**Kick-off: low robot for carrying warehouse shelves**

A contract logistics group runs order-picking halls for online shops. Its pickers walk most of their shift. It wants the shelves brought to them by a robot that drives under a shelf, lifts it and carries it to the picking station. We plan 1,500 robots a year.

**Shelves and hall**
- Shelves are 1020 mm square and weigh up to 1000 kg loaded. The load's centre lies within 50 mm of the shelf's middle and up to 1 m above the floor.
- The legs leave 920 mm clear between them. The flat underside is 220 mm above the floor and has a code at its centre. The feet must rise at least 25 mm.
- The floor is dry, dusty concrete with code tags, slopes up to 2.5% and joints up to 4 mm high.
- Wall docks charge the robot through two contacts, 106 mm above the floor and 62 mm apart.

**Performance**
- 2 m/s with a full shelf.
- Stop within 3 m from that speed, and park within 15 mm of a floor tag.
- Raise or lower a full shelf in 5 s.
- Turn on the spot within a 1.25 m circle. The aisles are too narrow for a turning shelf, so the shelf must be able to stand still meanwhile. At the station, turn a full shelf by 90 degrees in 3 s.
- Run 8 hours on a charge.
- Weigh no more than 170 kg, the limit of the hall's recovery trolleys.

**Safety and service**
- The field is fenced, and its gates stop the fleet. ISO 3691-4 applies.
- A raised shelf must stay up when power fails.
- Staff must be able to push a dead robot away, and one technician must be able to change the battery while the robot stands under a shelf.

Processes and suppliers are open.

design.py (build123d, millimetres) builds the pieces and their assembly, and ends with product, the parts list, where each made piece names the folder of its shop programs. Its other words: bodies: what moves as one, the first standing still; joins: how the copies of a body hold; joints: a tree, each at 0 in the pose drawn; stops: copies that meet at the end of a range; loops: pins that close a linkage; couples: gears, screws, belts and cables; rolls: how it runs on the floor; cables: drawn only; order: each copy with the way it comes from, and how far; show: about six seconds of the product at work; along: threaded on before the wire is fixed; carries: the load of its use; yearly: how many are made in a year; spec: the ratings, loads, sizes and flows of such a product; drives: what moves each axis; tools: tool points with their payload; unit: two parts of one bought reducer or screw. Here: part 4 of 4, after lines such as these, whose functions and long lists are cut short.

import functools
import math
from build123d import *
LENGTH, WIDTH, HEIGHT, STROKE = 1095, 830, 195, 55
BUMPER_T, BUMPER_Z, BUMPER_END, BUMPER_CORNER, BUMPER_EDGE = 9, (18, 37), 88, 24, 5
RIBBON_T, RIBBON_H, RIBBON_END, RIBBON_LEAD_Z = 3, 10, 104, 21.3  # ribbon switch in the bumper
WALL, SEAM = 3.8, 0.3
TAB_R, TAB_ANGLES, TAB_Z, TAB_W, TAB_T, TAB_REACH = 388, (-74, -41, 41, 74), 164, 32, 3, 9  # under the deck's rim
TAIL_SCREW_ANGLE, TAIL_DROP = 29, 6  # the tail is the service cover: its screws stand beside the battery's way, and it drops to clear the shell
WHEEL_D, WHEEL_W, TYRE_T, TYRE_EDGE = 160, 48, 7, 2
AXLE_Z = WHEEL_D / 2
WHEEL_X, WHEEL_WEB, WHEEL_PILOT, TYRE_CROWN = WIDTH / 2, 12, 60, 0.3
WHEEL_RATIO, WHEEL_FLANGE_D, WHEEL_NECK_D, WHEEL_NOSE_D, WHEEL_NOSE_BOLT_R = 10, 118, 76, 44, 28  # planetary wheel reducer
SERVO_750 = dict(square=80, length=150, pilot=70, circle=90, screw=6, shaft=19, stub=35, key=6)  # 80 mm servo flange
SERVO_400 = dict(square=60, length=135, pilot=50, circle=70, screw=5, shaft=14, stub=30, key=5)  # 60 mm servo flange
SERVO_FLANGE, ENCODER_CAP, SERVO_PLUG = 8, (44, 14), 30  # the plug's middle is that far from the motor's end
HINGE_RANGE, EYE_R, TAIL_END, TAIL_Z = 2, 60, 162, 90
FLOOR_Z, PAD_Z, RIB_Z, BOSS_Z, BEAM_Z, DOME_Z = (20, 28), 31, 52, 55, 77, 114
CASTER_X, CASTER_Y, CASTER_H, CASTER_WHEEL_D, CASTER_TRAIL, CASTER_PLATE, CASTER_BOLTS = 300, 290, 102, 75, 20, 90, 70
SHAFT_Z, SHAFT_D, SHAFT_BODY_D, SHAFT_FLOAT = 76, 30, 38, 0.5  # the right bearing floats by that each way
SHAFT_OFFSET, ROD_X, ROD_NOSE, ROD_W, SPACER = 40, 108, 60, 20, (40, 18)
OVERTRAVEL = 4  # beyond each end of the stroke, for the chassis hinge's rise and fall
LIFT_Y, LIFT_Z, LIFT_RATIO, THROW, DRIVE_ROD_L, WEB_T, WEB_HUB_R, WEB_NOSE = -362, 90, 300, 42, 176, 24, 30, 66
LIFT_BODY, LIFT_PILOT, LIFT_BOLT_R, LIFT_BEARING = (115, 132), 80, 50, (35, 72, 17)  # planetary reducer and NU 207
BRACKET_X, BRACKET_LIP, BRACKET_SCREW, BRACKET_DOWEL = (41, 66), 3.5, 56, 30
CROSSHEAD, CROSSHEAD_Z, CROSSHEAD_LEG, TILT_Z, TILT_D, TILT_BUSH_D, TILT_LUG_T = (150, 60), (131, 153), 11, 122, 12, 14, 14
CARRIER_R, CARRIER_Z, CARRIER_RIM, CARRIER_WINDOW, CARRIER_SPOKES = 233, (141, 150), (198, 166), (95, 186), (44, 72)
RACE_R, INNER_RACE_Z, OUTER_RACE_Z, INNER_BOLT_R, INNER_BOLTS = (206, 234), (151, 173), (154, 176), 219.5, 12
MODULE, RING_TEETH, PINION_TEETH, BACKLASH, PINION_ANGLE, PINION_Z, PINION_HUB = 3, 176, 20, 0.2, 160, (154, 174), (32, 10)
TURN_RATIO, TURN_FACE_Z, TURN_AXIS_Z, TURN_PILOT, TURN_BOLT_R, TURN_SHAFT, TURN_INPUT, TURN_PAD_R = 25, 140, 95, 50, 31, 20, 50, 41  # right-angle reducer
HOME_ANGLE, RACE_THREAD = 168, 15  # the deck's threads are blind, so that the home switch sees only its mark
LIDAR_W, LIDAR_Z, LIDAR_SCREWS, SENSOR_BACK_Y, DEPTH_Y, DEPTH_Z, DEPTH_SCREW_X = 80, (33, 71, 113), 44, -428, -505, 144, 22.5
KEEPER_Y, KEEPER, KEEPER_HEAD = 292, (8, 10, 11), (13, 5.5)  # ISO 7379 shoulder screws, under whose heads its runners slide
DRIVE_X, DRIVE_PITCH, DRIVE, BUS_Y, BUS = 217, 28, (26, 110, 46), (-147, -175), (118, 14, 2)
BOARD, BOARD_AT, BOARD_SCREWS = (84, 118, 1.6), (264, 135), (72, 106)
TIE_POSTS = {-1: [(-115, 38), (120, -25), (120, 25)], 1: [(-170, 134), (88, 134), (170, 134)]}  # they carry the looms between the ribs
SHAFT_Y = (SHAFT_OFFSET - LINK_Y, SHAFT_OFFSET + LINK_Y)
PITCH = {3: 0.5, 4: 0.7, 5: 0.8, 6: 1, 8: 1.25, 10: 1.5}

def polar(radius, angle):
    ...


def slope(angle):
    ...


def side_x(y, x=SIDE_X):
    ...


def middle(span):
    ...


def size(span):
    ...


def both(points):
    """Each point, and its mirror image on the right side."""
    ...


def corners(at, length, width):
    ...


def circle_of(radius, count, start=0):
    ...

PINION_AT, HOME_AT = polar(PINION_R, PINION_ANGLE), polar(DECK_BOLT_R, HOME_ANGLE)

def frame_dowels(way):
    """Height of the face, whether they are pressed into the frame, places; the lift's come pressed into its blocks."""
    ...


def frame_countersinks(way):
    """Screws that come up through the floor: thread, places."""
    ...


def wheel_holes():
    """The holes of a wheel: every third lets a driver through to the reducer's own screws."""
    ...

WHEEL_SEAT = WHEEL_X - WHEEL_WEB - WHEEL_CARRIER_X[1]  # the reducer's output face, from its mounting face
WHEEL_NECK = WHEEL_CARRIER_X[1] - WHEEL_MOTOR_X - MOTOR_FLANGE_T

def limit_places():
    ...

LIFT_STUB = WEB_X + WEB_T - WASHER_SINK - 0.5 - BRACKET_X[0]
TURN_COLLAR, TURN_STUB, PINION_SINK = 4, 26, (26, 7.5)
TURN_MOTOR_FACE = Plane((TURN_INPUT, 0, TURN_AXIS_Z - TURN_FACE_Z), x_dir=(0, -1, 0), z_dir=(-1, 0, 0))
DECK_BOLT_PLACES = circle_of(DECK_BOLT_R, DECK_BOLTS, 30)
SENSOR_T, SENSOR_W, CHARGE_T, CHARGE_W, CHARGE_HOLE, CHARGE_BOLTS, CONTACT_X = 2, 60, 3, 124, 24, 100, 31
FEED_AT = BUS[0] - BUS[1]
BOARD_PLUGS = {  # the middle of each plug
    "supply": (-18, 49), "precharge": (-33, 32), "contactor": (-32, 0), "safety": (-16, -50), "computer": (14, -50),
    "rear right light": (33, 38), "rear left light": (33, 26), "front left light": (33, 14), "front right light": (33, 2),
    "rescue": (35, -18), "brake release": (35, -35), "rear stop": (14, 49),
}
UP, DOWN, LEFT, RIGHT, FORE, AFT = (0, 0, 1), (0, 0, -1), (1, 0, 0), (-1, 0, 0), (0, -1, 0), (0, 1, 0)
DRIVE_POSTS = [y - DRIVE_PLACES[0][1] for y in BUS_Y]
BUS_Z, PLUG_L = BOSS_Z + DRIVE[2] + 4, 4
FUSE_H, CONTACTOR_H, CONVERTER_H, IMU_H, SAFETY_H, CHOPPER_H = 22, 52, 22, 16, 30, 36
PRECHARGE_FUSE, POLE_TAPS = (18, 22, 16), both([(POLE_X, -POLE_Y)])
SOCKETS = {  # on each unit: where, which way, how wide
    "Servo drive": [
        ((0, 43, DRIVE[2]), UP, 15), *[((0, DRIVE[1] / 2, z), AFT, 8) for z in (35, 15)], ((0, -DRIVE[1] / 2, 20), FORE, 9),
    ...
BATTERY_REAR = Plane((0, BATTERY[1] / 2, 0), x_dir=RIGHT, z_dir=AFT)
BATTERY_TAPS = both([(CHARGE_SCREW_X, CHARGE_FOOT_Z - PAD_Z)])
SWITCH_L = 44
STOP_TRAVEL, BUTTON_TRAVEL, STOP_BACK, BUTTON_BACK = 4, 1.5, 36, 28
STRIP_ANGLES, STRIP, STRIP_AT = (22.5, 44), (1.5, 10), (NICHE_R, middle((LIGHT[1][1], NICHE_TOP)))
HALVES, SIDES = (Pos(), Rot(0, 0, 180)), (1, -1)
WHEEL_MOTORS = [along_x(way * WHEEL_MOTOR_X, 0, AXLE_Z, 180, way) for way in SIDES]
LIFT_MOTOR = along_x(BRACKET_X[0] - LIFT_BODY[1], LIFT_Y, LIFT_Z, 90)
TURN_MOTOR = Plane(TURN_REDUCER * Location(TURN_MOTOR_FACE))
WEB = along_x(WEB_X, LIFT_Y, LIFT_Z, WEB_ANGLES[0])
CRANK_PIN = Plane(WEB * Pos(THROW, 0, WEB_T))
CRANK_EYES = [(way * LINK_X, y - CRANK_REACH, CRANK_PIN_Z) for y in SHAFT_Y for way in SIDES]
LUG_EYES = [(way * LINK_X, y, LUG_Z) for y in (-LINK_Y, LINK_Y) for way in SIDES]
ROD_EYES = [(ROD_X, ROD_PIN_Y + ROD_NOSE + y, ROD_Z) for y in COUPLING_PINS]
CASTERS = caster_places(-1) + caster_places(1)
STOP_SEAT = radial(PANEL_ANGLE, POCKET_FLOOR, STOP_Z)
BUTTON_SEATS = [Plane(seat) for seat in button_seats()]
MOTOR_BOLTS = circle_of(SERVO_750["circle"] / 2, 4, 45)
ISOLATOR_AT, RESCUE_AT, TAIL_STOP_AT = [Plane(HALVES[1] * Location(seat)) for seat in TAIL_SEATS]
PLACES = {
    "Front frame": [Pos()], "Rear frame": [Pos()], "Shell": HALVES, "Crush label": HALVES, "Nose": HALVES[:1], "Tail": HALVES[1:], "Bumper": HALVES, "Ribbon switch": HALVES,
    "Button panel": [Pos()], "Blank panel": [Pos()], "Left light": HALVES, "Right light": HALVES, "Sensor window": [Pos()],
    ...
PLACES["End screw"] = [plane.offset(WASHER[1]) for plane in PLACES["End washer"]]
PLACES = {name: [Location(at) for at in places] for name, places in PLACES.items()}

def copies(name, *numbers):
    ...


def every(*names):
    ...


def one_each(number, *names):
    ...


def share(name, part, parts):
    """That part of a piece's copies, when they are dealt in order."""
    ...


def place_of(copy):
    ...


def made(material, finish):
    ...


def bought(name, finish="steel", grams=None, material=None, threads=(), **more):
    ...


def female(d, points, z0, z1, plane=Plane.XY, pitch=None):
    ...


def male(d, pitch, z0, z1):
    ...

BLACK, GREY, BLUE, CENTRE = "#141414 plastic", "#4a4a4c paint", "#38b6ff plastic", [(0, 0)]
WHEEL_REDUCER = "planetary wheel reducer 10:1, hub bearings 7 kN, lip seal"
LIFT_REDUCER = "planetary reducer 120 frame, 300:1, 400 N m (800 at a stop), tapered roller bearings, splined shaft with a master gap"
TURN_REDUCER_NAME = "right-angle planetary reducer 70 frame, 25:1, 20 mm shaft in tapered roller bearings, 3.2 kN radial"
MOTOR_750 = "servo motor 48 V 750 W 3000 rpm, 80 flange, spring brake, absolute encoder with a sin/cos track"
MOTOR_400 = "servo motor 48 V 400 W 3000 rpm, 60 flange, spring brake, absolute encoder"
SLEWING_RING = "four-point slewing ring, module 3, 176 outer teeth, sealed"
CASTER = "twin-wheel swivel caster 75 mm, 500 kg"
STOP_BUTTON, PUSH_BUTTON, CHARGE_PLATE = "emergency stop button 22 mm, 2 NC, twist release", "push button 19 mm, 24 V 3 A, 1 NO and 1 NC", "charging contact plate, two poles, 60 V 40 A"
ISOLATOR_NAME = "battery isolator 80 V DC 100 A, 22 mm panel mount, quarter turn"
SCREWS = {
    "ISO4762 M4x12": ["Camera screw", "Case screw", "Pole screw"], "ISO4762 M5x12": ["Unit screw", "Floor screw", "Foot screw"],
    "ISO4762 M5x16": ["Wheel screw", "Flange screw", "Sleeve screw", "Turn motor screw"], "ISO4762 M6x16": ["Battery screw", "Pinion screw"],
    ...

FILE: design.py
MADE = {
    **dict.fromkeys(["Front frame", "Rear frame", "Deck"], made("aluminium A356", "#161616 paint")),  # all four castings are heat-treated to T6 before milling
    "Carrier": {**made("aluminium A356", "aluminium"), "threads": female(8, [HOME_AT], *CARRIER_Z, pitch=1)},
    "Shell": made("PC-ABS", GREY), **dict.fromkeys(["Nose", "Tail", "Button panel", "Blank panel", "Camera well"], made("PC-ABS", BLACK)),
    "Left light": made("PC", BLUE), "Right light": made("PC", BLUE), "Sensor window": made("PC", "#3a3a3c plastic"),
    "Bumper": made("rubber EPDM", "black rubber"), "Deck pad": made("rubber NBR", "#2c2c2c rubber"), "Bus cover": made("PC-ABS V0", "#e07818 plastic"),
    "Inner disc": made("aluminium 5052-H32", "#303030 paint"), "Wheel hub": made("steel C45", "#262626 paint"), "Tyre": made("TPU", "#242424 plastic"),
    **dict.fromkeys(["Wheel carrier", "Hinge arm", "Motor flange", "Bearing block", "Crosshead"], made("aluminium 6061-T6", "aluminium")),
    "Lift bracket": {**made("aluminium 6061-T6", "aluminium"), "threads": female(8, limit_places(), 0, size(BRACKET_X), pitch=1)},
    **dict.fromkeys(["Crank", "Lever", "Drive crank", "Cross shaft"], made("alloy steel 42CrMo4", "blackened steel")),  # the stock comes quenched and tempered
    **dict.fromkeys(["Link plate", "Coupling plate", "Drive rod"], made("structural steel S355", "zinc steel")),
    **dict.fromkeys(["Hinge pin", "Link pin", "Crank pin", "Guide rod", "Pinion"], made("alloy steel 42CrMo4", "steel")),
    **dict.fromkeys(["Spacer", "Crank spacer", "End washer"], made("free-cutting steel 11SMnPb30", "blackened steel")),
    **dict.fromkeys(["Sensor bracket", "Charge bracket"], made("steel DC01", "zinc steel")),
    "Busbar": made("copper", "tin"), "Power board": made("FR4", "green"), "Crank guard": made("steel DC01", "zinc steel"),
    "Stay rod": made("alloy steel 42CrMo4", "steel"), "Stay fork": made("aluminium 6061-T6", "aluminium"), "Lever spacer": made("free-cutting steel 11SMnPb30", "blackened steel"),
}
BOUGHT = {
    **{name: bought(standard, "blackened steel") for standard, names in SCREWS.items() for name in names},
    "Dowel": bought("ISO2338 8x20"), "Hinge stop": bought("ISO2338 16x40"), "Tilt pin": bought("ISO2338 12x24"), "Clip": bought("DIN6799 12"), "Lock nut": bought("ISO4035 M8x1"),
    "Crank stop": bought("ISO2338 16x40"), "Tie post": bought("cable tie post 24 mm, M5 stud", "#e8e4d8 plastic", 3, "PA6", male(5, PITCH[5], 0, -7)),
    "Pinion washer": bought("washer 6.4 x 24 x 1.5", material="steel"), "Feed nut": bought("ISO4032 M5"),
    "Post": bought("hexagon spacer M5 x 50, male and female", "zinc steel", 20, "steel", male(5, PITCH[5], 0, -8) + female(5, CENTRE, TAB_Z - DOME_Z, TAB_Z - DOME_Z - 10)),
    **{name: bought(f"lined plain bush {sizes}", "bronze", material="phosphor bronze") for name, sizes in (("Pin bush", "16x18x20"), ("Rod bush", "20x23x20"), ("Hinge bush", "90x95x22.5, flanged"))},
    "Tilt bush": bought("polymer plain bush 12x14x10, bore E10 in an H7 seat, 80 MPa static", "#3a3a3c plastic", material="PA6-GF30"),
    "Guide sleeve": bought("flanged oil-free guide bush 25 x 45 with wiper", "bronze", 220, "phosphor bronze"),
    "Shaft bearing inner": bought("ball bearing 6206-2RS C3", grams=80), "Shaft bearing outer": bought("ball bearing 6206-2RS C3", grams=120),
    "Lift bearing inner": bought("roller bearing NU 207 C3, greased", grams=80), "Lift bearing outer": bought("roller bearing NU 207 C3, greased", grams=220),
    "Caster plate": bought(CASTER, "zinc steel", 450, "steel"), "Caster fork": bought(CASTER, "zinc steel", 750, "steel"), "Caster wheels": bought(CASTER, "#202020 plastic", 900, "polyurethane on steel"),
    "Servo 750": bought(MOTOR_750, "black paint", 2600, "aluminium"), "Rotor 750": bought(MOTOR_750, grams=800),
    "Servo 400": bought(MOTOR_400, "black paint", 1400, "aluminium"), "Rotor 400": bought(MOTOR_400, grams=400),
    "Wheel reducer": bought(WHEEL_REDUCER, grams=2000, threads=female(5, circle_of(WHEEL_NOSE_BOLT_R, 12), -WHEEL_NECK, 12 - WHEEL_NECK)),
    "Wheel output": bought(WHEEL_REDUCER, grams=1800, threads=female(5, wheel_holes()[1], WHEEL_SEAT, WHEEL_SEAT - 12)), "Wheel input": bought(WHEEL_REDUCER, grams=200),
    "Lift reducer": bought(LIFT_REDUCER, grams=6000, threads=female(8, circle_of(LIFT_BOLT_R, 4, 45), 0, -18) + female(6, MOTOR_BOLTS, -LIFT_BODY[1], 15 - LIFT_BODY[1])),
    "Lift output": bought(LIFT_REDUCER, grams=1700, threads=female(8, CENTRE, LIFT_STUB, LIFT_STUB - 19)), "Lift input": bought(LIFT_REDUCER, grams=230),
    "Turn reducer": bought(TURN_REDUCER_NAME, grams=1750, threads=female(5, circle_of(TURN_BOLT_R, 4, 45), 0, -10) + female(5, circle_of(SERVO_400["circle"] / 2, 4, 45), 0, 12, TURN_MOTOR_FACE)),
    "Turn output": bought(TURN_REDUCER_NAME, grams=480, threads=female(6, CENTRE, TURN_STUB, TURN_STUB - 16)), "Turn input": bought(TURN_REDUCER_NAME, grams=110),
    "Inner race": bought(SLEWING_RING, grams=6300, material="steel", threads=female(8, circle_of(INNER_BOLT_R, INNER_BOLTS), 0, 18)),
    "Outer race": bought(SLEWING_RING, grams=8200, material="steel", threads=female(8, DECK_BOLT_PLACES, size(OUTER_RACE_Z), size(OUTER_RACE_Z) - RACE_THREAD)),
    "Battery": bought("lithium-ion battery 50.4 V 39 Ah with protection board, thermistors, on/off input, runners and two handles", "#23415f paint", 15000, "steel", female(5, BATTERY_TAPS, 0, -12, BATTERY_REAR)),
    "Battery keeper": bought("shoulder screw ISO 7379, 8 x 10, M6", "blackened steel", material="steel", threads=male(6, PITCH[6], 0, -KEEPER[2])),
    "Servo drive": bought("servo drive 24 to 70 V, 20 A, 60 A peak, CANopen, brake output with a 24 V release input, encoder output, two-channel safe torque off", "black paint", 250, "aluminium", female(4, [(0, y) for y in DRIVE_POSTS], DRIVE[2] + 4, DRIVE[2] - 5) + female(4, [(0, middle(DRIVE_POSTS))], DRIVE[2], DRIVE[2] - 9)),
    "Computer": bought("vehicle computer 24 V 15 W with Wi-Fi, CAN and Ethernet", "aluminium", 700, "aluminium"),
    "Safety controller": bought("safety controller 24 V 3 W, PL e, two-channel inputs with test pulses, two 8k2 edge inputs, OSSD inputs, speed and direction monitor for two encoders, reset, feedback loop, timed outputs", "#e0c020 plastic", 260, "PC"),
    "Brake chopper": bought("brake chopper 62 V with its resistor, 1.8 ohm, 4 kJ a stop", "aluminium", 330, "aluminium"),
    "Isolator": bought(ISOLATOR_NAME, BLACK, 110, "PA6", male(22, 1, 4.5, -WALL)), "Isolator knob": bought(ISOLATOR_NAME, "#c0281e plastic", 8, "PA6"),
    "Contactor": bought("DC contactor 80 V 100 A with mirror contact, coil 24 V 4 W", BLACK, 380, "PA6", female(4, POLE_TAPS, CONTACTOR_H, CONTACTOR_H - 11)),
    "Precharge fuse": bought("two fuses 1 A, 80 V DC, in a terminal-mounted holder", BLACK, 20, "PA6"),
    "Rescue socket": bought("panel socket 24 V 5 A, two poles, keyed, 22 mm", BLACK, 15, "PA6", male(22, 1, 4.5, -WALL)), "Fuse": bought("fuses 80 A and 7.5 A, 80 V DC, in their covered holder", BLACK, 80, "PA6"),
    "Converter": bought("DC converter 48 V (36 to 72) to 24 V 150 W, fused", "aluminium", 320, "aluminium"),
    "Inertial unit": bought("inertial unit, six axes, 5 V", "#c0281e paint", 30, "aluminium"),
    "Lidar": bought("safety laser scanner 24 V 4 W, IEC 61496 type 3, PL d, 3 m protective field, switched field sets, two OSSD outputs, Ethernet", "#0c0c0c plastic", 600, "PC", female(4, corners((0, 0), LIDAR_SCREWS, LIDAR_SCREWS), 0, 10)),
    "Depth camera": bought("depth camera, USB, 2 W", "aluminium", 75, "aluminium", female(3, both([(DEPTH_SCREW_X, 0)]), 0, 6)),
    "Code camera": bought("code reading camera with six LEDs, 24 V 2 W", "#0c0c0c paint", 60, "aluminium"),
    "Antenna": bought("Wi-Fi stub antenna, M6 stud", BLACK, 25, "ABS", male(6, PITCH[6], 0, -10)),
    "Proximity switch": bought("inductive proximity switch M8x1, 24 V, range 2 mm", grams=15, threads=male(8, 1, 0, 4 - SWITCH_L)),
    "LED strip": bought("blue LED strip 24 V 2 W, self-adhesive", BLUE, 4, "silicone"), "Ribbon switch": bought("safety ribbon switch 3 x 10 with 8k2 end resistor", "black rubber", 50, "PVC"),
    "Crush label": bought("crush warning label 100 x 50, self-adhesive", "#e0c020 plastic", 2, "PVC"),
    "Stop button": bought(STOP_BUTTON, "#d8c832 plastic", 25, "PA6", male(22, 1, 0, -14)), "Stop head": bought(STOP_BUTTON, "#e0201c plastic", 8, "PA6"),
    **dict.fromkeys(["Stop nut", "Isolator nut", "Rescue nut"], bought("panel nut M22x1", BLACK, 2, "PA6", female(22, CENTRE, 0, 4, pitch=1))),
    "Push button": bought(PUSH_BUTTON, "#1c1c1c paint", 14, "aluminium", male(19, 1, 0, -14)), "Button cap": bought(PUSH_BUTTON, "#262626 paint", 4, "aluminium"),
    "Button nut": bought("panel nut M19x1", "brass", 3, "brass", female(19, CENTRE, 0, 3, pitch=1)),
    "Charge block": bought(CHARGE_PLATE, BLACK, 150, "PA6", female(5, both([(CHARGE_BOLTS / 2, 0)]), 0, 12)), "Charge contact": bought(CHARGE_PLATE, "copper", 60, "copper"),
}

CORNERS = ["front left", "front right", "rear left", "rear right"]
FRONT_DOWELS, FRONT_BLOCK_SCREWS = sum(len(places) for *_, places in frame_dowels(-1)), len(frame_countersinks(-1)[0][1])
FRONT_TIE_POSTS = len(TIE_POSTS[-1])


def feet(name, standing):
    """The two dowels or block screws under a bearing block, a fork or the lift's bracket."""
    foot = place_of(standing).origin
    return sorted(copies(name), key=lambda copy: math.hypot(place_of(copy).origin.X - foot.X, place_of(copy).origin.Y - foot.Y))[:2]


STANDING = every("Bearing block", "Stay fork", "Lift bracket")
LIFT_DOWELS = {dowel: standing for standing in STANDING for dowel in feet("Dowel", standing)}
HINGE_DOWELS = [[dowel for dowel in half if dowel not in LIFT_DOWELS] for half in (copies("Dowel")[:FRONT_DOWELS], copies("Dowel")[FRONT_DOWELS:])]


def shaft_body(n):
    ends = (2 * n - 1, 2 * n)
    return [*one_each(n, "Cross shaft", "Lever", "Lever spacer"), f"Spacer-{4 + n}", f"Pin bush-{9 + n}", *[c for k in ends for c in one_each(k, "Crank", "Spacer", "Shaft bearing inner", "End washer", "End screw", "Pin bush")]]


BODIES = {
    "front chassis": ["Front frame-1"],
    "rear chassis": [
        *every("Rear frame", "Tail", "Hinge arm", "Hinge bush", "Hinge stop", "Battery", "Battery screw", "Power board", "Board screw", "Contactor", "Fuse", "Converter", "Floor screw"),
        *every("Charge bracket", "Charge block", "Charge contact", "Charge screw", "Foot screw", "Antenna", "Isolator", "Isolator nut"), "Stay fork-2",
        *every("Battery keeper", "Precharge fuse", "Pole screw", "Rescue socket", "Rescue nut"), *one_each(2, "Stop button", "Stop nut"),
        *copies("Dowel")[FRONT_DOWELS:], *copies("Block screw")[FRONT_BLOCK_SCREWS:], *copies("Tie post")[FRONT_TIE_POSTS:],
        *[c for name in ("Shell", "Crush label", "Bumper", "Ribbon switch", "Left light", "Right light", "LED strip", "Post", "Shell screw", "Fascia screw", "Wing screw") for c in share(name, 2, 2)],
        *[c for name in ("Caster plate", "Caster screw", "Tail screw", "Bearing block", "Shaft bearing outer") for c in share(name, 2, 2)]],
    **{f"{side} wheel": [*one_each(n, "Wheel hub", "Tyre", "Wheel output"), *share("Wheel screw", n, 2)] for n, side in ((1, "left"), (2, "right"))},
    **{f"{side} rotor": one_each(n, "Rotor 750", "Wheel input") for n, side in ((1, "left"), (2, "right"))},
    **{f"{corner} swivel": [f"Caster fork-{n}"] for n, corner in enumerate(CORNERS, 1)},
    **{f"{corner} caster": [f"Caster wheels-{n}"] for n, corner in enumerate(CORNERS, 1)},
    "front shaft": shaft_body(1), "rear shaft": shaft_body(2),
    **{f"{corner} link": [*share("Link plate", n, 4), *copies("Link pin", n, n + 4), *copies("Clip", n, n + 4)] for n, corner in enumerate(CORNERS, 1)},
    "coupling rod": [*copies("Coupling plate"), *copies("Link pin", 9, 10, 11), *copies("Clip", 9, 10, 11)],
    "drive rod": [*every("Drive rod", "Rod bush"), "Pin bush-9"],
    "drive crank": [*every("Drive crank", "Crank pin", "Crank spacer", "Lift output", "Lift bearing inner"), *copies("End washer", 5, 6), *copies("End screw", 5, 6)],
    "lift rotor": ["Rotor 750-3", "Lift input-1"],
    "lift guide": [*every("Crosshead", "Guide rod", "Rod screw", "Tilt bush", "Camera well", "Well screw"), "Code camera-2", *copies("Camera screw", 3, 4)],
    "carrier": [*every("Carrier", "Tilt pin", "Inner race", "Race screw", "Turn reducer", "Servo 400", "Turn motor screw", "Turn screw", "Stay rod", "Stay screw"), *copies("Pin bush", 5, 6, 7, 8), *one_each(3, "Proximity switch", "Lock nut")],
    "deck": every("Deck", "Outer race", "Deck pad", "Deck screw", "Inner disc", "Disc screw"),
    "pinion": every("Pinion", "Turn output", "Pinion washer", "Pinion screw"), "turn rotor": every("Rotor 400", "Turn input"),
    "isolator": ["Isolator knob-1"], "stop button": ["Stop head-1"], "rear stop button": ["Stop head-2"], **{name: [f"Button cap-{n}"] for n, name in enumerate(["power button", "brake button", "service button"], 1)},
}


def hinge(name, on, at, axis=LEFT, moves=None, **more):
    return {"name": name, "type": "hinge", "on": on, "moves": moves or name, "at": at, "axis": axis, **more}


def slide(name, at, axis, travel, moves=None, over=0, **more):
    return {"name": name, "type": "slide", "on": "front chassis", "moves": moves or name, "at": at, "axis": axis, "range": [-over, travel + over], **more}


CHASSIS = ["front chassis", "front chassis", "rear chassis", "rear chassis"]
JOINTS = [
    *[hinge(f"{side} wheel", "front chassis", (way * (WHEEL_X - WHEEL_W / 2), 0, AXLE_Z)) for way, side in zip(SIDES, ("left", "right"))],
    hinge("chassis hinge", "front chassis", (0, 0, AXLE_Z), moves="rear chassis", range=[-HINGE_RANGE, HINGE_RANGE], holds_by="load"),  # the floor sets it, through the casters
    slide("lift", (0, 0, TILT_Z), UP, STROKE, "lift guide", OVERTRAVEL, after={"chassis hinge": 0}),  # it lifts at any angle of the hinge
    hinge("carrier tilt", "lift guide", (0, 0, TILT_Z), moves="carrier"),
    hinge("turntable", "carrier", (0, 0, middle(OUTER_RACE_Z)), UP, "deck"),
    hinge("pinion", "carrier", (*PINION_AT, middle(PINION_Z)), UP), hinge("turn rotor", "carrier", TURN_MOTOR.origin),
    *[hinge(name, "front chassis", motor.origin) for name, motor in zip(("left rotor", "right rotor", "lift rotor"), (*WHEEL_MOTORS, LIFT_MOTOR))],
    hinge("front shaft", "front chassis", (0, SHAFT_Y[0], SHAFT_Z)), hinge("rear shaft", "rear chassis", (0, SHAFT_Y[1], SHAFT_Z)),
    *[hinge(f"{corner} link", f"{corner.split()[0]} shaft", at) for corner, at in zip(CORNERS, CRANK_EYES)],
    hinge("coupling rod", "front shaft", ROD_EYES[1]), hinge("drive crank", "front chassis", WEB.origin),
    hinge("drive rod", "drive crank", (ROD_X, CRANK_PIN.origin.Y, CRANK_PIN.origin.Z)),
    *[hinge(f"{corner} swivel", on, (*at, CASTER_H - 7), UP) for corner, on, at in zip(CORNERS, CHASSIS, CASTERS)],
    *[hinge(f"{corner} caster", f"{corner} swivel", at.position) for corner, at in zip(CORNERS, PLACES["Caster wheels"])],
    hinge("isolator", "rear chassis", ISOLATOR_AT.origin, ISOLATOR_AT.z_dir, range=[0, 90], holds_by=["Isolator-1", "Isolator knob-1"]),
    slide("stop button", STOP_SEAT.origin, -STOP_SEAT.z_dir, STOP_TRAVEL, holds_by=["Stop button-1", "Stop head-1"]),
    slide("rear stop button", TAIL_STOP_AT.origin, -TAIL_STOP_AT.z_dir, STOP_TRAVEL, on="rear chassis", holds_by=["Stop button-2", "Stop head-2"]),
    *[slide(name, seat.origin, -seat.z_dir, BUTTON_TRAVEL, holds_by="hand") for name, seat in zip(["power button", "brake button", "service button"], BUTTON_SEATS)],  # a spring inside returns each
]


def put(names, way, travel=60):
    return {"put": [names] if isinstance(names, str) else names, "from": way, "travel": travel}


def fitted(names, travel=40, way=1):
    """One step for each direction: these copies come in along their own z."""
    steps = {}
    for name in names:
        steps.setdefault(tuple(round(way * v, 4) + 0 for v in place_of(name).z_dir), []).append(name)
    return [put(together, direction, travel) for direction, together in steps.items()]


def first(*names):
    return {"put": list(names)}


def group(name, steps, way, travel):
    return [{"group": name, "steps": steps}, put("@" + name, way, travel)]


def clips(*numbers):
    return [put(clip, -place_of(clip).x_dir, 20) for clip in copies("Clip", *numbers)]


def pin_in(*numbers):
    return [*fitted(copies("Link pin", *numbers)), *clips(*numbers)]


def bushed(name, bush):
    return [first(name), put(bush, LEFT, 25)]


def dowelled(standing):
    return [first(standing), put(feet("Dowel", standing), DOWN, 15)]


def frame_steps(n):
    frame, tie_posts = ["Front frame-1", "Rear frame-1"][n - 1], [copies("Tie post")[:FRONT_TIE_POSTS], copies("Tie post")[FRONT_TIE_POSTS:]][n - 1]
    casters = [put(one_each(k, "Caster plate", "Caster fork", "Caster wheels"), DOWN, 80) for k in (2 * n - 1, 2 * n)]
    fork = [*group(f"fork {n}", dowelled(f"Stay fork-{n}"), UP, 60), *fitted(feet("Block screw", f"Stay fork-{n}"))]
    return [first(frame), put(HINGE_DOWELS[n - 1], UP, 25), *casters, *fitted(share("Caster screw", n, 2)), *fitted(share("Post", n, 2) + tie_posts), *fork]

def wheel_drive_steps(n):
    out, inward = (LEFT, RIGHT)[n - 1], (RIGHT, LEFT)[n - 1]
    arm = [first(f"Hinge arm-{n}"), put(f"Hinge bush-{n}", out, 30), put(f"Hinge stop-{n}", out, 30)]
    return group(f"wheel drive {n}", [
        first(f"Wheel carrier-{n}"), put(f"Hinge pin-{n}", inward, 30), *group(f"hinge arm {n}", arm, inward, 35),
        put(one_each(n, "Wheel reducer", "Wheel output", "Wheel input"), out, 70), *fitted(share("Reducer screw", n, 2), 70),
        put(f"Motor flange-{n}", inward, 20), *fitted(share("Flange screw", n, 2)),
        put(one_each(n, "Servo 750", "Rotor 750"), inward, 45), *fitted(share("Motor screw", n, 3), 25)], UP, 130)


def shaft_steps(n):
    steps = [first(f"Cross shaft-{n}"), put(f"Lever spacer-{n}", LEFT, 115), *group(f"lever {n}", bushed(f"Lever-{n}", f"Pin bush-{9 + n}"), LEFT, 100), put(f"Spacer-{4 + n}", LEFT, 80)]
    screws = []
    for k, out, inward in ((2 * n - 1, LEFT, RIGHT), (2 * n, RIGHT, LEFT)):
        block = [*dowelled(f"Bearing block-{k}"), put(one_each(k, "Shaft bearing outer", "Shaft bearing inner"), inward, 25)]
        steps += [*group(f"block {k}", block, out, 60), put(f"Spacer-{k}", out, 45), *group(f"crank {k}", bushed(f"Crank-{k}", f"Pin bush-{k}"), out, 25)]
        steps += [put(f"End washer-{k}", out, 15), *fitted([f"End screw-{k}"]), put(share("Link plate", k, 4), UP, 40), *pin_in(k)]
        screws += feet("Block screw", f"Bearing block-{k}")
    return [*group(f"shaft {n}", steps, UP, 110), *fitted(screws)]


def fascia_steps(n):
    out = (FORE, AFT)[n - 1]
    steps = [first(["Nose-1", "Tail-1"][n - 1])]
    steps += [put(share("LED strip", n, 2), out, 50), put(one_each(n, "Left light", "Right light"), out, 40)]
    if n == 2:
        steps += [put(every("Isolator", "Isolator knob"), -ISOLATOR_AT.z_dir, 20), put("Rescue socket-1", -RESCUE_AT.z_dir, 20), *fitted(every("Isolator nut", "Rescue nut"), 20)]
        steps += [put(one_each(2, "Stop button", "Stop head"), TAIL_STOP_AT.z_dir, 50), *fitted(["Stop nut-2"])]
    else:
        steps += [put(every("Button panel", "Blank panel", "Sensor window"), out, 60), put(one_each(1, "Stop button", "Stop head"), STOP_SEAT.z_dir, 50)]
        steps += [*[put(one_each(k, "Push button", "Button cap"), STOP_SEAT.z_dir, 40) for k in (1, 2, 3)], *fitted(["Stop nut-1", *copies("Button nut")])]
    bumper = [first(f"Bumper-{n}"), put(f"Ribbon switch-{n}", DOWN, 20)]
    way_out = [[[0, -450, 0]], [[0, 40, -TAIL_DROP], [0, 420, 0]]][n - 1]
    fitting = [{"group": f"fascia {n}", "steps": steps + group(f"bumper {n}", bumper, out, 450)}, {"put": [f"@fascia {n}"], "path": way_out}]
    return fitting + fitted(share("Fascia screw", n, 2) + share("Wing screw", n, 2))


LIFT_DRIVE_STEPS = [
    *dowelled("Lift bracket-1"), put(every("Lift bearing outer", "Lift bearing inner"), RIGHT, 30), put(every("Lift reducer", "Lift output", "Lift input"), RIGHT), *fitted(copies("Lift screw")),
    put(one_each(3, "Servo 750", "Rotor 750"), RIGHT, 45), *fitted(share("Motor screw", 3, 3), 25), put(copies("Proximity switch", 1, 2), RIGHT, 30), *fitted(copies("Lock nut", 1, 2), 25),
    put(every("Crank spacer", "Crank stop"), LEFT, 35), *group("drive crank", [first("Drive crank-1"), put("Crank pin-1", LEFT, 30)], LEFT, 30),
    put("End washer-5", LEFT, 40), *fitted(["End screw-5"]), *group("drive rod", [first("Drive rod-1"), put(["Rod bush-1", "Pin bush-9"], LEFT, 25)], LEFT, 25),
    put("End washer-6", LEFT, 15), *fitted(["End screw-6"]),
]
CROSSHEAD_STEPS = [first("Crosshead-1"), *fitted(copies("Tilt bush"), 15), put("Code camera-2", DOWN), *fitted(copies("Camera screw", 3, 4))]
CARRIER_STEPS = [
    first("Carrier-1"), put(copies("Pin bush", 5, 7), LEFT, 25), put(copies("Pin bush", 6, 8), RIGHT, 25), put(copies("Stay rod"), DOWN, 20), *fitted(copies("Stay screw")),
    put(every("Turn reducer", "Turn output", "Turn input"), DOWN, 40), *fitted(copies("Turn screw")), put(every("Inner race", "Outer race"), UP, 30), *fitted(copies("Race screw")),
    put("Proximity switch-3", DOWN, 30), *fitted(["Lock nut-3"]), put(every("Servo 400", "Rotor 400"), LEFT, 40), *fitted(copies("Turn motor screw"), 25),
    put("Pinion-1", UP, 40), put("Pinion washer-1", UP, 20), *fitted(["Pinion screw-1"]),
    *group("crosshead", CROSSHEAD_STEPS, DOWN, 60), *fitted(copies("Tilt pin"), 30), put(copies("Guide rod"), DOWN, 30), *fitted(copies("Rod screw")),
]
CHARGE_STEPS = [first("Charge bracket-1"), put(every("Charge block", "Charge contact"), AFT, 20), *fitted(copies("Charge screw"))]
BATTERY_STEPS = [first("Battery-1"), *group("charge port", CHARGE_STEPS, AFT, 30), *fitted(copies("Foot screw"))]
REAR_STEPS = [
    *frame_steps(2), put(every("Contactor", "Fuse", "Converter", "Power board"), UP), put("Precharge fuse-1", UP),
    *fitted(every("Floor screw", "Board screw", "Pole screw", "Battery keeper", "Antenna")),
]
ORDER = [
    *frame_steps(1), put(copies("Guide sleeve"), UP, 20), put(["Code camera-1", "Inertial unit-1", *every("Computer", "Servo drive", "Safety controller", "Brake chopper")], UP),
    *fitted(every("Sleeve screw", "Case screw", "Unit screw") + copies("Camera screw", 1, 2)), put(copies("Busbar"), UP, 20), *fitted(every("Bus screw", "Feed screw")), *fitted(copies("Feed nut"), 15),
    *wheel_drive_steps(1), *wheel_drive_steps(2), *fitted(share("Tail screw", 1, 2), 70), *group("rear chassis", REAR_STEPS, DOWN, 150), *fitted(share("Tail screw", 2, 2), 70),
    *shaft_steps(1), *shaft_steps(2), *group("lift drive", LIFT_DRIVE_STEPS, UP, 120), *fitted(feet("Block screw", "Lift bracket-1")),
    put(copies("Coupling plate"), UP, 50), *pin_in(9, 10, 11), put("Crank guard-1", UP, 110), *fitted(copies("Guard screw")),
    *group("carrier", CARRIER_STEPS, UP, 150),  # its four rods steer it down, while a comb on the shafts holds the links upright
    *[{"put": copies("Link pin", n, n + 2), "path": [[way * 80, 0, 0], [0, 0, 100]]} for n, way in ((5, 1), (6, -1))], *clips(5, 6, 7, 8),
    {"put": ["Bus cover-1"], "path": [[0, 0, 16], [80, 0, 0], [0, 0, 100]]}, *fitted(copies("Cover screw")), put("Camera well-1", UP, 20), *fitted(copies("Well screw")),
    *group("sensor mast", [first("Sensor bracket-1"), put("Depth camera-1", UP, 20), *fitted(copies("Depth screw"))], UP, 130),
    {"put": ["Lidar-1"], "path": [[0, 0, 25], [0, -90, 0]]}, *fitted(copies("Lidar screw")),
    *fascia_steps(1), put(copies("Shell"), UP, 150), *fitted(copies("Shell screw")), put(copies("Crush label"), UP, 20),
    *[step for n, out in ((1, LEFT), (2, RIGHT)) for step in group(f"wheel {n}", [first(f"Wheel hub-{n}"), {"put": [f"Tyre-{n}"], "in_place": "poured"}], out, 60)], *fitted(copies("Wheel screw")),
    *group("deck", [first("Deck-1"), put("Deck pad-1", UP, 10)], UP, 40), *fitted(copies("Deck screw")), put("Inner disc-1", UP, 40), *fitted(copies("Disc screw")),
    *group("battery", BATTERY_STEPS, AFT, 280), *fitted(copies("Battery screw")), *fascia_steps(2),  # last in and first out, with the deck at any height
]
JOINS = [  # Every screw has thread locker. Bushes are drawn at their fitted size, without their oversize
    *[[dowel, frame, "press"] for frame, dowels in zip(every("Front frame", "Rear frame"), HINGE_DOWELS) for dowel in dowels],
    *[[dowel, standing, "press"] for dowel, standing in LIFT_DOWELS.items()], *[[pin, "Lift bracket-1", "press"] for pin in copies("Crank stop")],
    *[[bush, eye, "press"] for bush, eye in zip(copies("Pin bush"), [*copies("Crank"), *["Carrier-1"] * 4, "Drive rod-1", *copies("Lever")])],
    *[[*one_each(n, *pair), "press"] for n in (1, 2) for pair in (("Hinge pin", "Wheel carrier"), ("Hinge bush", "Hinge arm"), ("Hinge stop", "Hinge arm"))],
    *[[*one_each(n, "Shaft bearing outer", "Bearing block"), "press"] for n in (1, 2, 3, 4)], ["Lift bearing outer-1", "Lift bracket-1", "press"],
    *[[f"{name}-{n}", seat, "press"] for n in (1, 2) for name, seat in (("Tilt bush", "Crosshead-1"), ("Tilt pin", "Carrier-1"))],
    ["Rod bush-1", "Drive rod-1", "press"], ["Crank pin-1", "Drive crank-1", "press"], *[[*one_each(n, "Tyre", "Wheel hub"), "overmould"] for n in (1, 2)],
    *[[piece, "Nose-1", "glue"] for piece in every("Button panel", "Blank panel", "Sensor window")], ["Deck pad-1", "Deck-1", "glue"],
    *[[piece, fascia, "glue"] for n, fascia in ((1, "Nose-1"), (2, "Tail-1")) for piece in one_each(n, "Left light", "Right light", "Bumper")],
    *[[strip, fascia, "glue"] for n, fascia in ((1, "Nose-1"), (2, "Tail-1")) for strip in share("LED strip", n, 2)],
    *[[*one_each(n, *pair), "glue"] for n in (1, 2) for pair in (("Ribbon switch", "Bumper"), ("Crush label", "Shell"))],
]


# ---- cables
def end(place, at, way):
    """A cable's end: its point and the way it leaves, from a unit's own coordinates."""
    plane = place_of(place) if isinstance(place, str) else place
    point = plane.from_local_coords(at)
    return point, plane.from_local_coords(Vector(at) + Vector(way)) - point


def plug(copy, number=1):
    at, way, _ = SOCKETS[copy.rpartition("-")[0]][number - 1]
    return end(copy, Vector(at) + Vector(way) * PLUG_L, way)


def motor_plug(copy, way):
    servo = SERVO_750 if "750" in copy else SERVO_400
    return end(copy, (servo["square"] / 2 + 7, 0, SERVO_PLUG - servo["length"] + 15 * way[2]), way)


def on_board(name, aside=0):
    x, y = BOARD_PLUGS[name]
    return end("Power board-1", (x + aside, y, BOARD[2]), UP)


def back_of(copy, length, aside=0):
    return end(copy, (aside, 0, -length), DOWN)


def on_strip(number):
    """At its outer end."""
    angle, way = (size(STRIP_ANGLES), 1) if number % 2 else (0, -1)
    return end(f"LED strip-{number}", (*polar(STRIP_AT[0] + STRIP[0], angle), STRIP_AT[1]), polar(1, angle + 90 * way))


def on_ribbon(way):
    return Vector(side_x(RIBBON_END) + BUMPER_T / 2, way * RIBBON_END, RIBBON_LEAD_Z), Vector(0, -way)


def on_busbar(number):
    return end(f"Busbar-{number}", (FEED_AT, 0, 0), DOWN)


def cable(d, colour, body, start, first_run, *way):
    """A cable between two ends, with the straight run out of each and the corners between them, bent at three diameters.
    A body's name stands before the first corner that is clipped to it; the corner before that name hangs free."""
    *turns, last_run, finish = way
    nodes = [[start[0], body], [start[0] + start[1] * first_run, body]]
    for item in turns:
        if isinstance(item, str):
            body, nodes[-1][1] = item, None
        else:
            nodes.append([Vector(item), body])
    if (finish[0] + finish[1] * last_run - nodes[-1][0]).length > 0.5:
        nodes.append([finish[0] + finish[1] * last_run, body])
    nodes.append([finish[0], body])
    through = [[nodes[0][1], *start]]
    for (before, _), (corner, on), (after, _) in zip(nodes, nodes[1:], nodes[2:]):
        into, out = (corner - before).normalized(), (after - corner).normalized()
        run = 3 * d * slope(into.get_angle(out) / 2)
        for at, heading in ((corner - into * run, into), (corner + out * run, out)) * bool(on):
            if (at - through[-1][1]).length > 1 and (at - finish[0]).length > 1:
                through.append([on, at, heading])
    return {"d": d, "finish": f"{colour} rubber", "through": [*through, [body, finish[0], -finish[1]]]}


FRONT, REAR = "front chassis", "rear chassis"
# The cables run in looms, tied to the ribs, the beams and the tie posts; the ties, and the ring lugs under the feed screws, are not drawn
# Supply rails
#   50.4 V, 80 A fuse: battery, isolator, fuse, contactor, plus bar; battery, minus bar. Leads 10 mm2. The covered bars feed the four drives (20 A each,
#   60 A peak), and with them all four motors; no motor current passes the converter. The brake chopper hangs on the drives' DC link at drive 1, and
#   takes what the motors feed back when the contactor is open or the pack is full.
#   24 V, 6 A: the fuse holder's 7.5 A tap, converter, power board (5 A fuse). It feeds the computer, the safety controller, the drives' logic, the lights,
#   and through the two stop relays the contactor's coil and the brakes.
#   5 V, 3 A: computer. It feeds the depth camera and the inertial unit. The scanner, the code cameras and the switches take 24 V from the computer.
#   Charging, 58.8 V 40 A: contact plate, battery; the battery's protection board keeps the contacts dead until the robot has docked.
# On and off: the power button works the on/off input of the pack's protection board. The isolator, which takes a padlock, parts the pack for service.
#   Before the contactor closes, the board's third relay charges the drives' capacitors through 100 ohm across its contacts; both cores of that
#   thin lead start in 1 A fuses that are screwed onto the contactor's poles.
# Drives: each motor's orange cable carries three phases (2.5 mm2), its brake and its encoder, from that drive's motor socket.
#   Drive 1 turntable, drive 2 right wheel, drive 3 lift, drive 4 left wheel. One chain links them: the computer brings 24 V and CAN to drive 4,
#   the safety controller two channels of safe torque off and the brakes' 24 V to drive 1.
# Stop (yellow), category 1: the safety controller reads two contacts in each stop button (the tail's through the board) and the two bumpers with their 8k2 end resistors, so a broken
#   lead stops the robot too. It has the drives ramp down, then its timed outputs drop safe torque off and the board's two force-guided relays: the
#   contactor opens and the spring brakes close. It resets, by the service button, only if both relays and the contactor's mirror contact have fallen back.
#   The scanner's two OSSD outputs stop it in the same way. It reads both wheels' encoders, picks the scanner's field for the speed, and stops the
#   robot if that speed is passed, or 0.1 m/s in reverse or 0.3 m/s at the wheels in a spin.
# Brake release (white): 24 V from ahead of the board's fuse, or from the rescue socket, passes a 2 A fuse and the brake button's NO contact to the
#   release inputs of drives 4 and 2. It needs no controller or relay, and reaches neither lift nor contactor. The NC contact holds the torque off meanwhile.
# Inputs of the computer: scanner and cameras (blue), inertial unit, two lift switches, home switch and safety controller (grey), battery (violet), antennas.
CABLES = [
    # 50.4 V
    cable(6.5, "red", REAR, plug("Battery-1"), 22, (-224, 312, 138), (-270, 312, 138), (-270, 338, 138), 8, plug("Isolator-1", 2)),  # battery plus to isolator, with a service loop
    cable(6.5, "red", REAR, plug("Isolator-1"), 20, (-285, 373, 150), 93, plug("Fuse-1")),  # isolator to fuse, with a service loop
    cable(6.5, "red", REAR, plug("Fuse-1", 2), 60, (-264, 372, 120), 31, plug("Contactor-1")),  # fuse to contactor
    cable(6.5, "red", FRONT, on_busbar(1), 20, (321, -63, 78), (216, -63, 78), (81, -63, 60), (81, 21, 60), (81, 45, 60), REAR, (61, 58, 60), (-63, 141, 60),
          (-252, 141, 60), (-252, 141, 108), 19, plug("Contactor-1", 2)),  # plus bar from the contactor
    cable(6.5, "black", FRONT, on_busbar(2), 33, (321, -78, 66), (297, -54, 66), (135, -54, 65), (135, 51, 65), (190, 51, 65), (218, 51, 65), REAR, (218, 79, 65),
          (216, 246, 66), (216, 268, 87), 21, plug("Battery-1", 2)),  # minus bar from the battery
    cable(4, "red", REAR, plug("Precharge fuse-1"), 13, (-234, 162, 114), (-209, 135, 66), (200, 136, 66), (198, 139, 93), 36, on_board("precharge")),  # precharge, behind its two fuses
    cable(6, "orange", FRONT, plug("Brake chopper-1"), 18, (-246, -144, 90), (-213, -210, 57), (-75, -210, 57), (-75, -210, 111), (78, -210, 111), (78, -210, 75), 18, plug("Servo drive-1", 4)),  # brake chopper
    *[cable(6.5, colour, REAR, plug("Charge block-1", n), 26, 116, plug("Battery-1", 5 + n)) for n, colour in ((1, "red"), (2, "black"))],  # charging
    cable(4, "red", REAR, plug("Fuse-1", 3), 15, (-222, 324, 81), (-222, 261, 81), (-120, 261, 81), (-120, 261, 48), (-120, 162, 48), (-99, 162, 69), 13, plug("Converter-1")),  # converter plus
    cable(4, "black", REAR, plug("Battery-1", 3), 13, (216, 315, 99), (201, 300, 99), (216, 270, 99), (216, 243, 72), (216, 132, 72), (9, 132, 72), 11, plug("Converter-1", 2)),  # converter minus
    # Motors
    cable(8, "orange", "carrier", motor_plug("Servo 400-1", DOWN), 20, (-6, 200, 100), FRONT, (72, 54, 108), (93, 24, 72), (93, -69, 72), (93, -99, 42),
          (93, -147, 42), (93, -201, 60), (183, -201, 60), (216, -201, 129), 24, plug("Servo drive-1")),  # turntable motor, with a bow for the lift
    cable(9, "orange", FRONT, motor_plug("Servo 750-2", DOWN), 14, (84, -48, 51), (84, 48, 51), (246, 48, 51), (246, 48, 132), 27, plug("Servo drive-2")),  # right wheel motor
    cable(9, "orange", FRONT, motor_plug("Servo 750-3", DOWN), 27, (-253, -361, 39), (-211, -321, 39), (33, -276, 84), (273, -195, 84), (273, -195, 150), (273, -150, 150),
          (274, -132, 132), 27, plug("Servo drive-3")),  # lift motor
    cable(9, "orange", FRONT, motor_plug("Servo 750-1", UP), 47, (234, -99, 132), (234, -147, 132), (300, -147, 132), 27, plug("Servo drive-4")),  # left wheel motor
    # 24 V and the stop circuit
    cable(5, "black", REAR, plug("Converter-1", 3), 15, (60, 141, 72), (210, 141, 60), (210, 183, 96), 39, on_board("supply")),  # 24 V to the board
    cable(4, "grey", REAR, plug("Contactor-1", 3), 8, (-194, 135, 72), (-2, 135, 72), (19, 135, 90), (33, 135, 77), (186, 135, 78), (200, 135, 93), 36, on_board("contactor")),  # contactor coil and mirror contact
    cable(6, "grey", REAR, on_board("computer"), 43, (237, 60, 99), (210, 60, 72), (128, 60, 72), (102, 60, 72), FRONT, (102, 34, 72), (102, -72, 72), (102, -102, 42),
          (102, -180, 42), 27, plug("Computer-1", 11)),  # board to computer
    cable(6, "yellow", REAR, on_board("safety"), 40, (216, 51, 108), FRONT, (193, 51, 100), (111, 51, 72), (111, -72, 72), (111, -102, 42), (111, -168, 42), (111, -195, 69),
          (171, -219, 93), 21, plug("Safety controller-1", 7)),  # board to safety controller
    cable(4, "violet", FRONT, plug("Servo drive-4", 3), 12, (267, -60, 57), (105, -60, 57), (105, -84, 57), (87, -84, 39), (87, -162, 39), 15, plug("Computer-1", 16)),  # drives: 24 V and CAN
    cable(4, "yellow", FRONT, plug("Servo drive-1", 2), 13, (214, -63, 117), (229, -96, 117), (216, -192, 117), (216, -228, 81), 14, plug("Safety controller-1", 4)),  # drives: safe torque off and 24 V for the brakes
    *[cable(4, "violet", FRONT, plug(f"Servo drive-{n}", 3), 20, 20, plug(f"Servo drive-{n + 1}", 2)) for n in (1, 2, 3)],  # from drive to drive
    cable(4, "grey", FRONT, plug("Safety controller-1", 12), 11, (153, -252, 84), (153, -240, 72), 79, plug("Computer-1", 13)),  # safety controller to computer
    cable(4, "yellow", FRONT, back_of("Stop button-1", STOP_BACK), 8, (267, -372, 81), 13, plug("Safety controller-1", 6)),  # stop button, two channels
    cable(4, "yellow", REAR, back_of("Stop button-2", STOP_BACK), 14, (275, 385, 132), (240, 350, 132), (272, 310, 129), 60, on_board("rear stop")),  # rear stop button, two channels, with a service loop
    cable(4, "yellow", FRONT, plug("Lidar-1", 2), 89, 16, plug("Safety controller-1", 9)),  # scanner: two OSSD outputs and the choice of field
    cable(4, "yellow", FRONT, plug("Servo drive-2", 7), 13, (246, -186, 120), (246, -222, 84), 20, plug("Safety controller-1", 8)),  # right wheel's speed
    cable(4, "yellow", FRONT, plug("Servo drive-4", 7), 13, (282, -126, 120), (282, -195, 120), (282, -195, 90), (189, -288, 90), 21, plug("Safety controller-1", 3)),  # left wheel's speed
    cable(2.5, "yellow", FRONT, on_ribbon(-1), 10, (398, -84, RIBBON_LEAD_Z), (386, -84, RIBBON_LEAD_Z), (386, -84, 56), (387, -210, 60), (189, -210, 60), (189, -231, 81), 11, plug("Safety controller-1", 11)),  # front bumper
    cable(2.5, "yellow", REAR, on_ribbon(1), 10, (398, 84, RIBBON_LEAD_Z), (352, 84, RIBBON_LEAD_Z), (352, 84, 101), (303, 84, 105), (303, 54, 105), FRONT, (303, 54, 126),
          (303, -66, 126), (303, -66, 99), (321, -66, 81), (321, -66, 60), (321, -207, 60), (162, -207, 60), (162, -243, 81), 15, plug("Safety controller-1", 10)),  # rear bumper
    cable(3, "grey", FRONT, back_of("Push button-3", BUTTON_BACK), 7, 10, plug("Safety controller-1", 2)),  # service button
    cable(3, "grey", FRONT, back_of("Push button-2", BUTTON_BACK, 3), 29, 10, plug("Safety controller-1")),  # brake button, its NC contact
    cable(3, "grey", FRONT, back_of("Push button-1", BUTTON_BACK), 32, (177, -387, 69), (177, -324, 69), (177, -300, 93), (177, -210, 93), (132, -210, 93), (132, -141, 102),
          (132, -114, 102), (132, -84, 72), (132, 54, 72), (195, 54, 72), (219, 54, 72), REAR, (218, 78, 74), (210, 264, 87), (210, 417, 87), 11, plug("Battery-1", 5)),  # power button
    # Brake release
    cable(4, "white", REAR, plug("Rescue socket-1"), 18, (287, 392, 45), (246, 405, 45), (246, 405, 69), (222, 381, 69), (222, 255, 93), 36, on_board("rescue")),  # rescue socket, with a service loop
    cable(3, "white", FRONT, back_of("Push button-2", BUTTON_BACK, -3), 21, (294, -369, 78), (294, -369, 120), (294, -93, 126), (300, 51, 126), (300, 51, 90), REAR,
          (300, 75, 90), 33, on_board("brake release", 2)),  # brake button, its NO contact
    cable(3, "white", REAR, on_board("brake release", -2), 33, (297, 54, 93), FRONT, (297, 54, 132), (312, -105, 132), 4, plug("Servo drive-4", 5)),  # board to the left wheel drive
    cable(3, "white", FRONT, plug("Servo drive-4", 6), 11, 9, plug("Servo drive-2", 5)),  # on to the right wheel drive
    # Sensors and lights
    cable(5, "blue", FRONT, plug("Lidar-1"), 12, (-84, -462, 36), (-84, -279, 36), (-84, -279, 90), 15, plug("Computer-1")),  # scanner: 24 V and Ethernet
    cable(4, "blue", FRONT, plug("Depth camera-1"), 63, (-90, -423, 42), (-90, -279, 42), (-90, -279, 84), (-90, -216, 84), 5, plug("Computer-1", 5)),  # depth camera
    cable(4, "blue", FRONT, plug("Code camera-1"), 24, (-84, -144, 36), 13, plug("Computer-1", 7)),  # floor camera
    cable(4, "blue", "lift guide", plug("Code camera-2"), 30, (-180, -38, 125), FRONT, (-105, -150, 123), (-105, -156, 102), 17, plug("Computer-1", 8)),  # shelf camera, with a loop for the lift
    cable(3, "grey", FRONT, plug("Inertial unit-1"), 9, (-111, -75, 60), (-111, -84, 51), (-111, -162, 51), 33, plug("Computer-1", 4)),  # inertial unit
    cable(3, "grey", FRONT, back_of("Proximity switch-1", SWITCH_L), 66, (-93, -429, 45), (-93, -282, 45), (-93, -282, 90), 17, plug("Computer-1", 2)),  # lift down switch
    cable(3, "grey", FRONT, back_of("Proximity switch-2", SWITCH_L), 9, (12, -294, 90), (48, -258, 90), (78, -258, 90), 9, plug("Computer-1", 9)),  # lift up switch
    cable(3, "grey", "carrier", back_of("Proximity switch-3", SWITCH_L), 11, (-222, 66, 98), (-170, 66, 98), (-140, 66, 114), (-90, 66, 114), (-6, 210, 120), FRONT,
          (78, 66, 112), (78, 66, 66), (87, -69, 66), (87, -87, 48), (87, -156, 48), (87, -156, 72), 9, plug("Computer-1", 15)),  # home switch, with a bow for the lift
    cable(4, "violet", REAR, plug("Battery-1", 4), 11, (222, 342, 81), (210, 330, 81), (210, 264, 81), (210, 243, 60), (210, 78, 60), (210, 54, 60), FRONT, (186, 54, 60),
          (117, 54, 60), (117, -69, 72), (117, -99, 42), (117, -183, 42), (117, -183, 72), 24, plug("Computer-1", 14)),  # battery management
    cable(3, "black", REAR, plug("Antenna-1"), 63, (219, 210, 60), (219, 84, 60), (219, 60, 60), FRONT, (219, 48, 72), (138, 48, 72), (123, 48, 57), (123, -42, 57),
          (87, -78, 57), (87, -78, 33), (87, -174, 33), 18, plug("Computer-1", 12)),  # left antenna
    cable(3, "black", REAR, plug("Antenna-2"), 62, (-207, 210, 54), (-207, 84, 54), (-207, 78, 60), (-207, 63, 60), (-141, 63, 60), (-117, 63, 60), FRONT, (-117, 39, 60),
          (-117, -75, 60), (-117, -84, 51), (-117, -177, 51), 39, plug("Computer-1", 6)),  # right antenna
    cable(3, "black", FRONT, on_strip(1), 26, (357, -357, 117), (309, -66, 117), (309, -54, 129), (309, 51, 129), (309, 51, 90), REAR, (309, 75, 90), (309, 138, 90), 33, on_board("front left light")),  # front left light
    cable(3, "black", FRONT, on_strip(2), 26, (-357, -357, 63), (-378, -336, 60), (-378, -255, 60), (-330, -207, 60), (-330, -72, 60), (-123, -72, 60), (-123, 39, 60),
          (-123, 60, 54), REAR, (-99, 60, 54), (285, 60, 54), (285, 60, 96), (297, 72, 96), 39, on_board("front right light")),  # front right light
    cable(3, "black", REAR, on_strip(3), 26, (-357, 340, 150), (-300, 340, 150), (-300, 320, 150), (-350, 320, 150), (-350, 320, 124), (-216, 321, 126), (-216, 267, 81),
          (207, 267, 81), (207, 174, 99), 39, on_board("rear right light")),  # rear right light, with a service loop
    cable(3, "black", REAR, on_strip(4), 26, (357, 340, 150), (300, 340, 150), (300, 320, 150), (350, 320, 150), (350, 320, 122), (318, 210, 117), 31, on_board("rear left light")),  # rear left light, with a service loop
]

# Limits of use, as for any shelf carrier on a hinged chassis: a fenced field, whose gates stop the fleet; a level floor, slopes up to 2.5%, joints up to
# 4 mm, taken rolling; the load's centre within 50 mm of the shelf's middle and at most 1 m high. It reverses only onto its charger, or 0.2 m off a joint.
# Loaded, the drives are set to 0.5 m/s2, and to 0.8 m/s2 for a stop (empty 1.2), which from 2 m/s ends 2.7 m on, inside the scanner's field.
# In all of that each pair of casters keeps 0.4 kN or more, and no caster bears over 4.1 kN. The lift's current is limited to 570 N m at its crank.
# Service: four outside screws free the tail, whose leads unplug. The fuses stand just inside it, and two more screws free the battery, under a shelf too.
PAYLOAD = 1000
product = {
    "name": "Shelf-lifting warehouse robot, 1000 kg",
    "yearly": 1500,
    "pieces": {**{name: {"folder": name.lower().replace(" ", "_"), **piece} for name, piece in MADE.items()}, **BOUGHT},
    "bodies": BODIES,
    "joins": JOINS,
    "joints": JOINTS,
    "stops": [
        *[{"joint": "lift", "at": at, "between": ["Drive crank-1", pin]} for at, pin in zip((-OVERTRAVEL, STROKE + OVERTRAVEL), copies("Crank stop"))],
        *[{"joint": "chassis hinge", "at": way * HINGE_RANGE, "between": ["Hinge stop-1", "Wheel carrier-1"]} for way in SIDES],
    ],
    "loops": [
        *[{"between": [f"{corner} link", "carrier"], "at": at, "axis": LEFT} for corner, at in zip(CORNERS, LUG_EYES)],
        {"between": ["coupling rod", "rear shaft"], "at": ROD_EYES[2], "axis": LEFT}, {"between": ["drive rod", "coupling rod"], "at": ROD_EYES[0], "axis": LEFT},
    ],
    "couples": [
        *[{"follows": f"{side} rotor", "drive": f"{side} wheel", "ratio": WHEEL_RATIO, "between": one_each(n, "Wheel input", "Wheel output"), "unit": True} for n, side in ((1, "left"), (2, "right"))],
        {"follows": "lift rotor", "drive": "drive crank", "ratio": LIFT_RATIO, "between": ["Lift input-1", "Lift output-1"], "unit": True},
        {"follows": "pinion", "drive": "turntable", "ratio": -RING_TEETH / PINION_TEETH, "between": ["Pinion-1", "Outer race-1"]},
        {"follows": "turn rotor", "drive": "pinion", "ratio": TURN_RATIO, "between": ["Turn input-1", "Turn output-1"], "unit": True},
    ],
    "drives": [
        *[{"joint": f"{side} wheel", "by": one_each(n, "Servo 750", "Rotor 750"), "rated": 22, "peak": 64, "speed": 1650, "brake": True} for n, side in ((1, "left"), (2, "right"))],
        {"joint": "lift", "by": one_each(3, "Servo 750", "Rotor 750"), "rated": 11300, "peak": 16900, "speed": 14, "brake": True},  # at mid-stroke, where it is weakest
        {"joint": "turntable", "by": every("Servo 400", "Rotor 400"), "rated": 235, "peak": 500, "speed": 60, "brake": True},
    ],
    "tools": [{"on": "Deck pad-1", "at": [0, 0, HEIGHT], "payload_kg": PAYLOAD}],
    "carries": [{"on": ["Deck pad-1"], "newtons": 9.81 * PAYLOAD}],
    "rolls": {"along": FORE, "wheels": [["left wheel", "Tyre-1"], ["right wheel", "Tyre-2"], *[[f"{corner} caster", f"Caster wheels-{n}"] for n, corner in enumerate(CORNERS, 1)]]},
    "cables": CABLES,
    "order": ORDER,
    "show": [
        {"move": {"roll": 500, "chassis hinge": 0}, "seconds": 1.5}, {"move": {"lift": STROKE, "chassis hinge": 0}, "seconds": 1.5}, {"move": {"turntable": 180}, "seconds": 2},
        {"move": {"roll": 0}, "seconds": 1.5}, {"move": {"lift": 0, "chassis hinge": 0}, "seconds": 1},
    ],
    "spec": {"size": [WIDTH, LENGTH, HEIGHT], "grams": 142000, "volts": 50.4, "run_hours": 8},
}
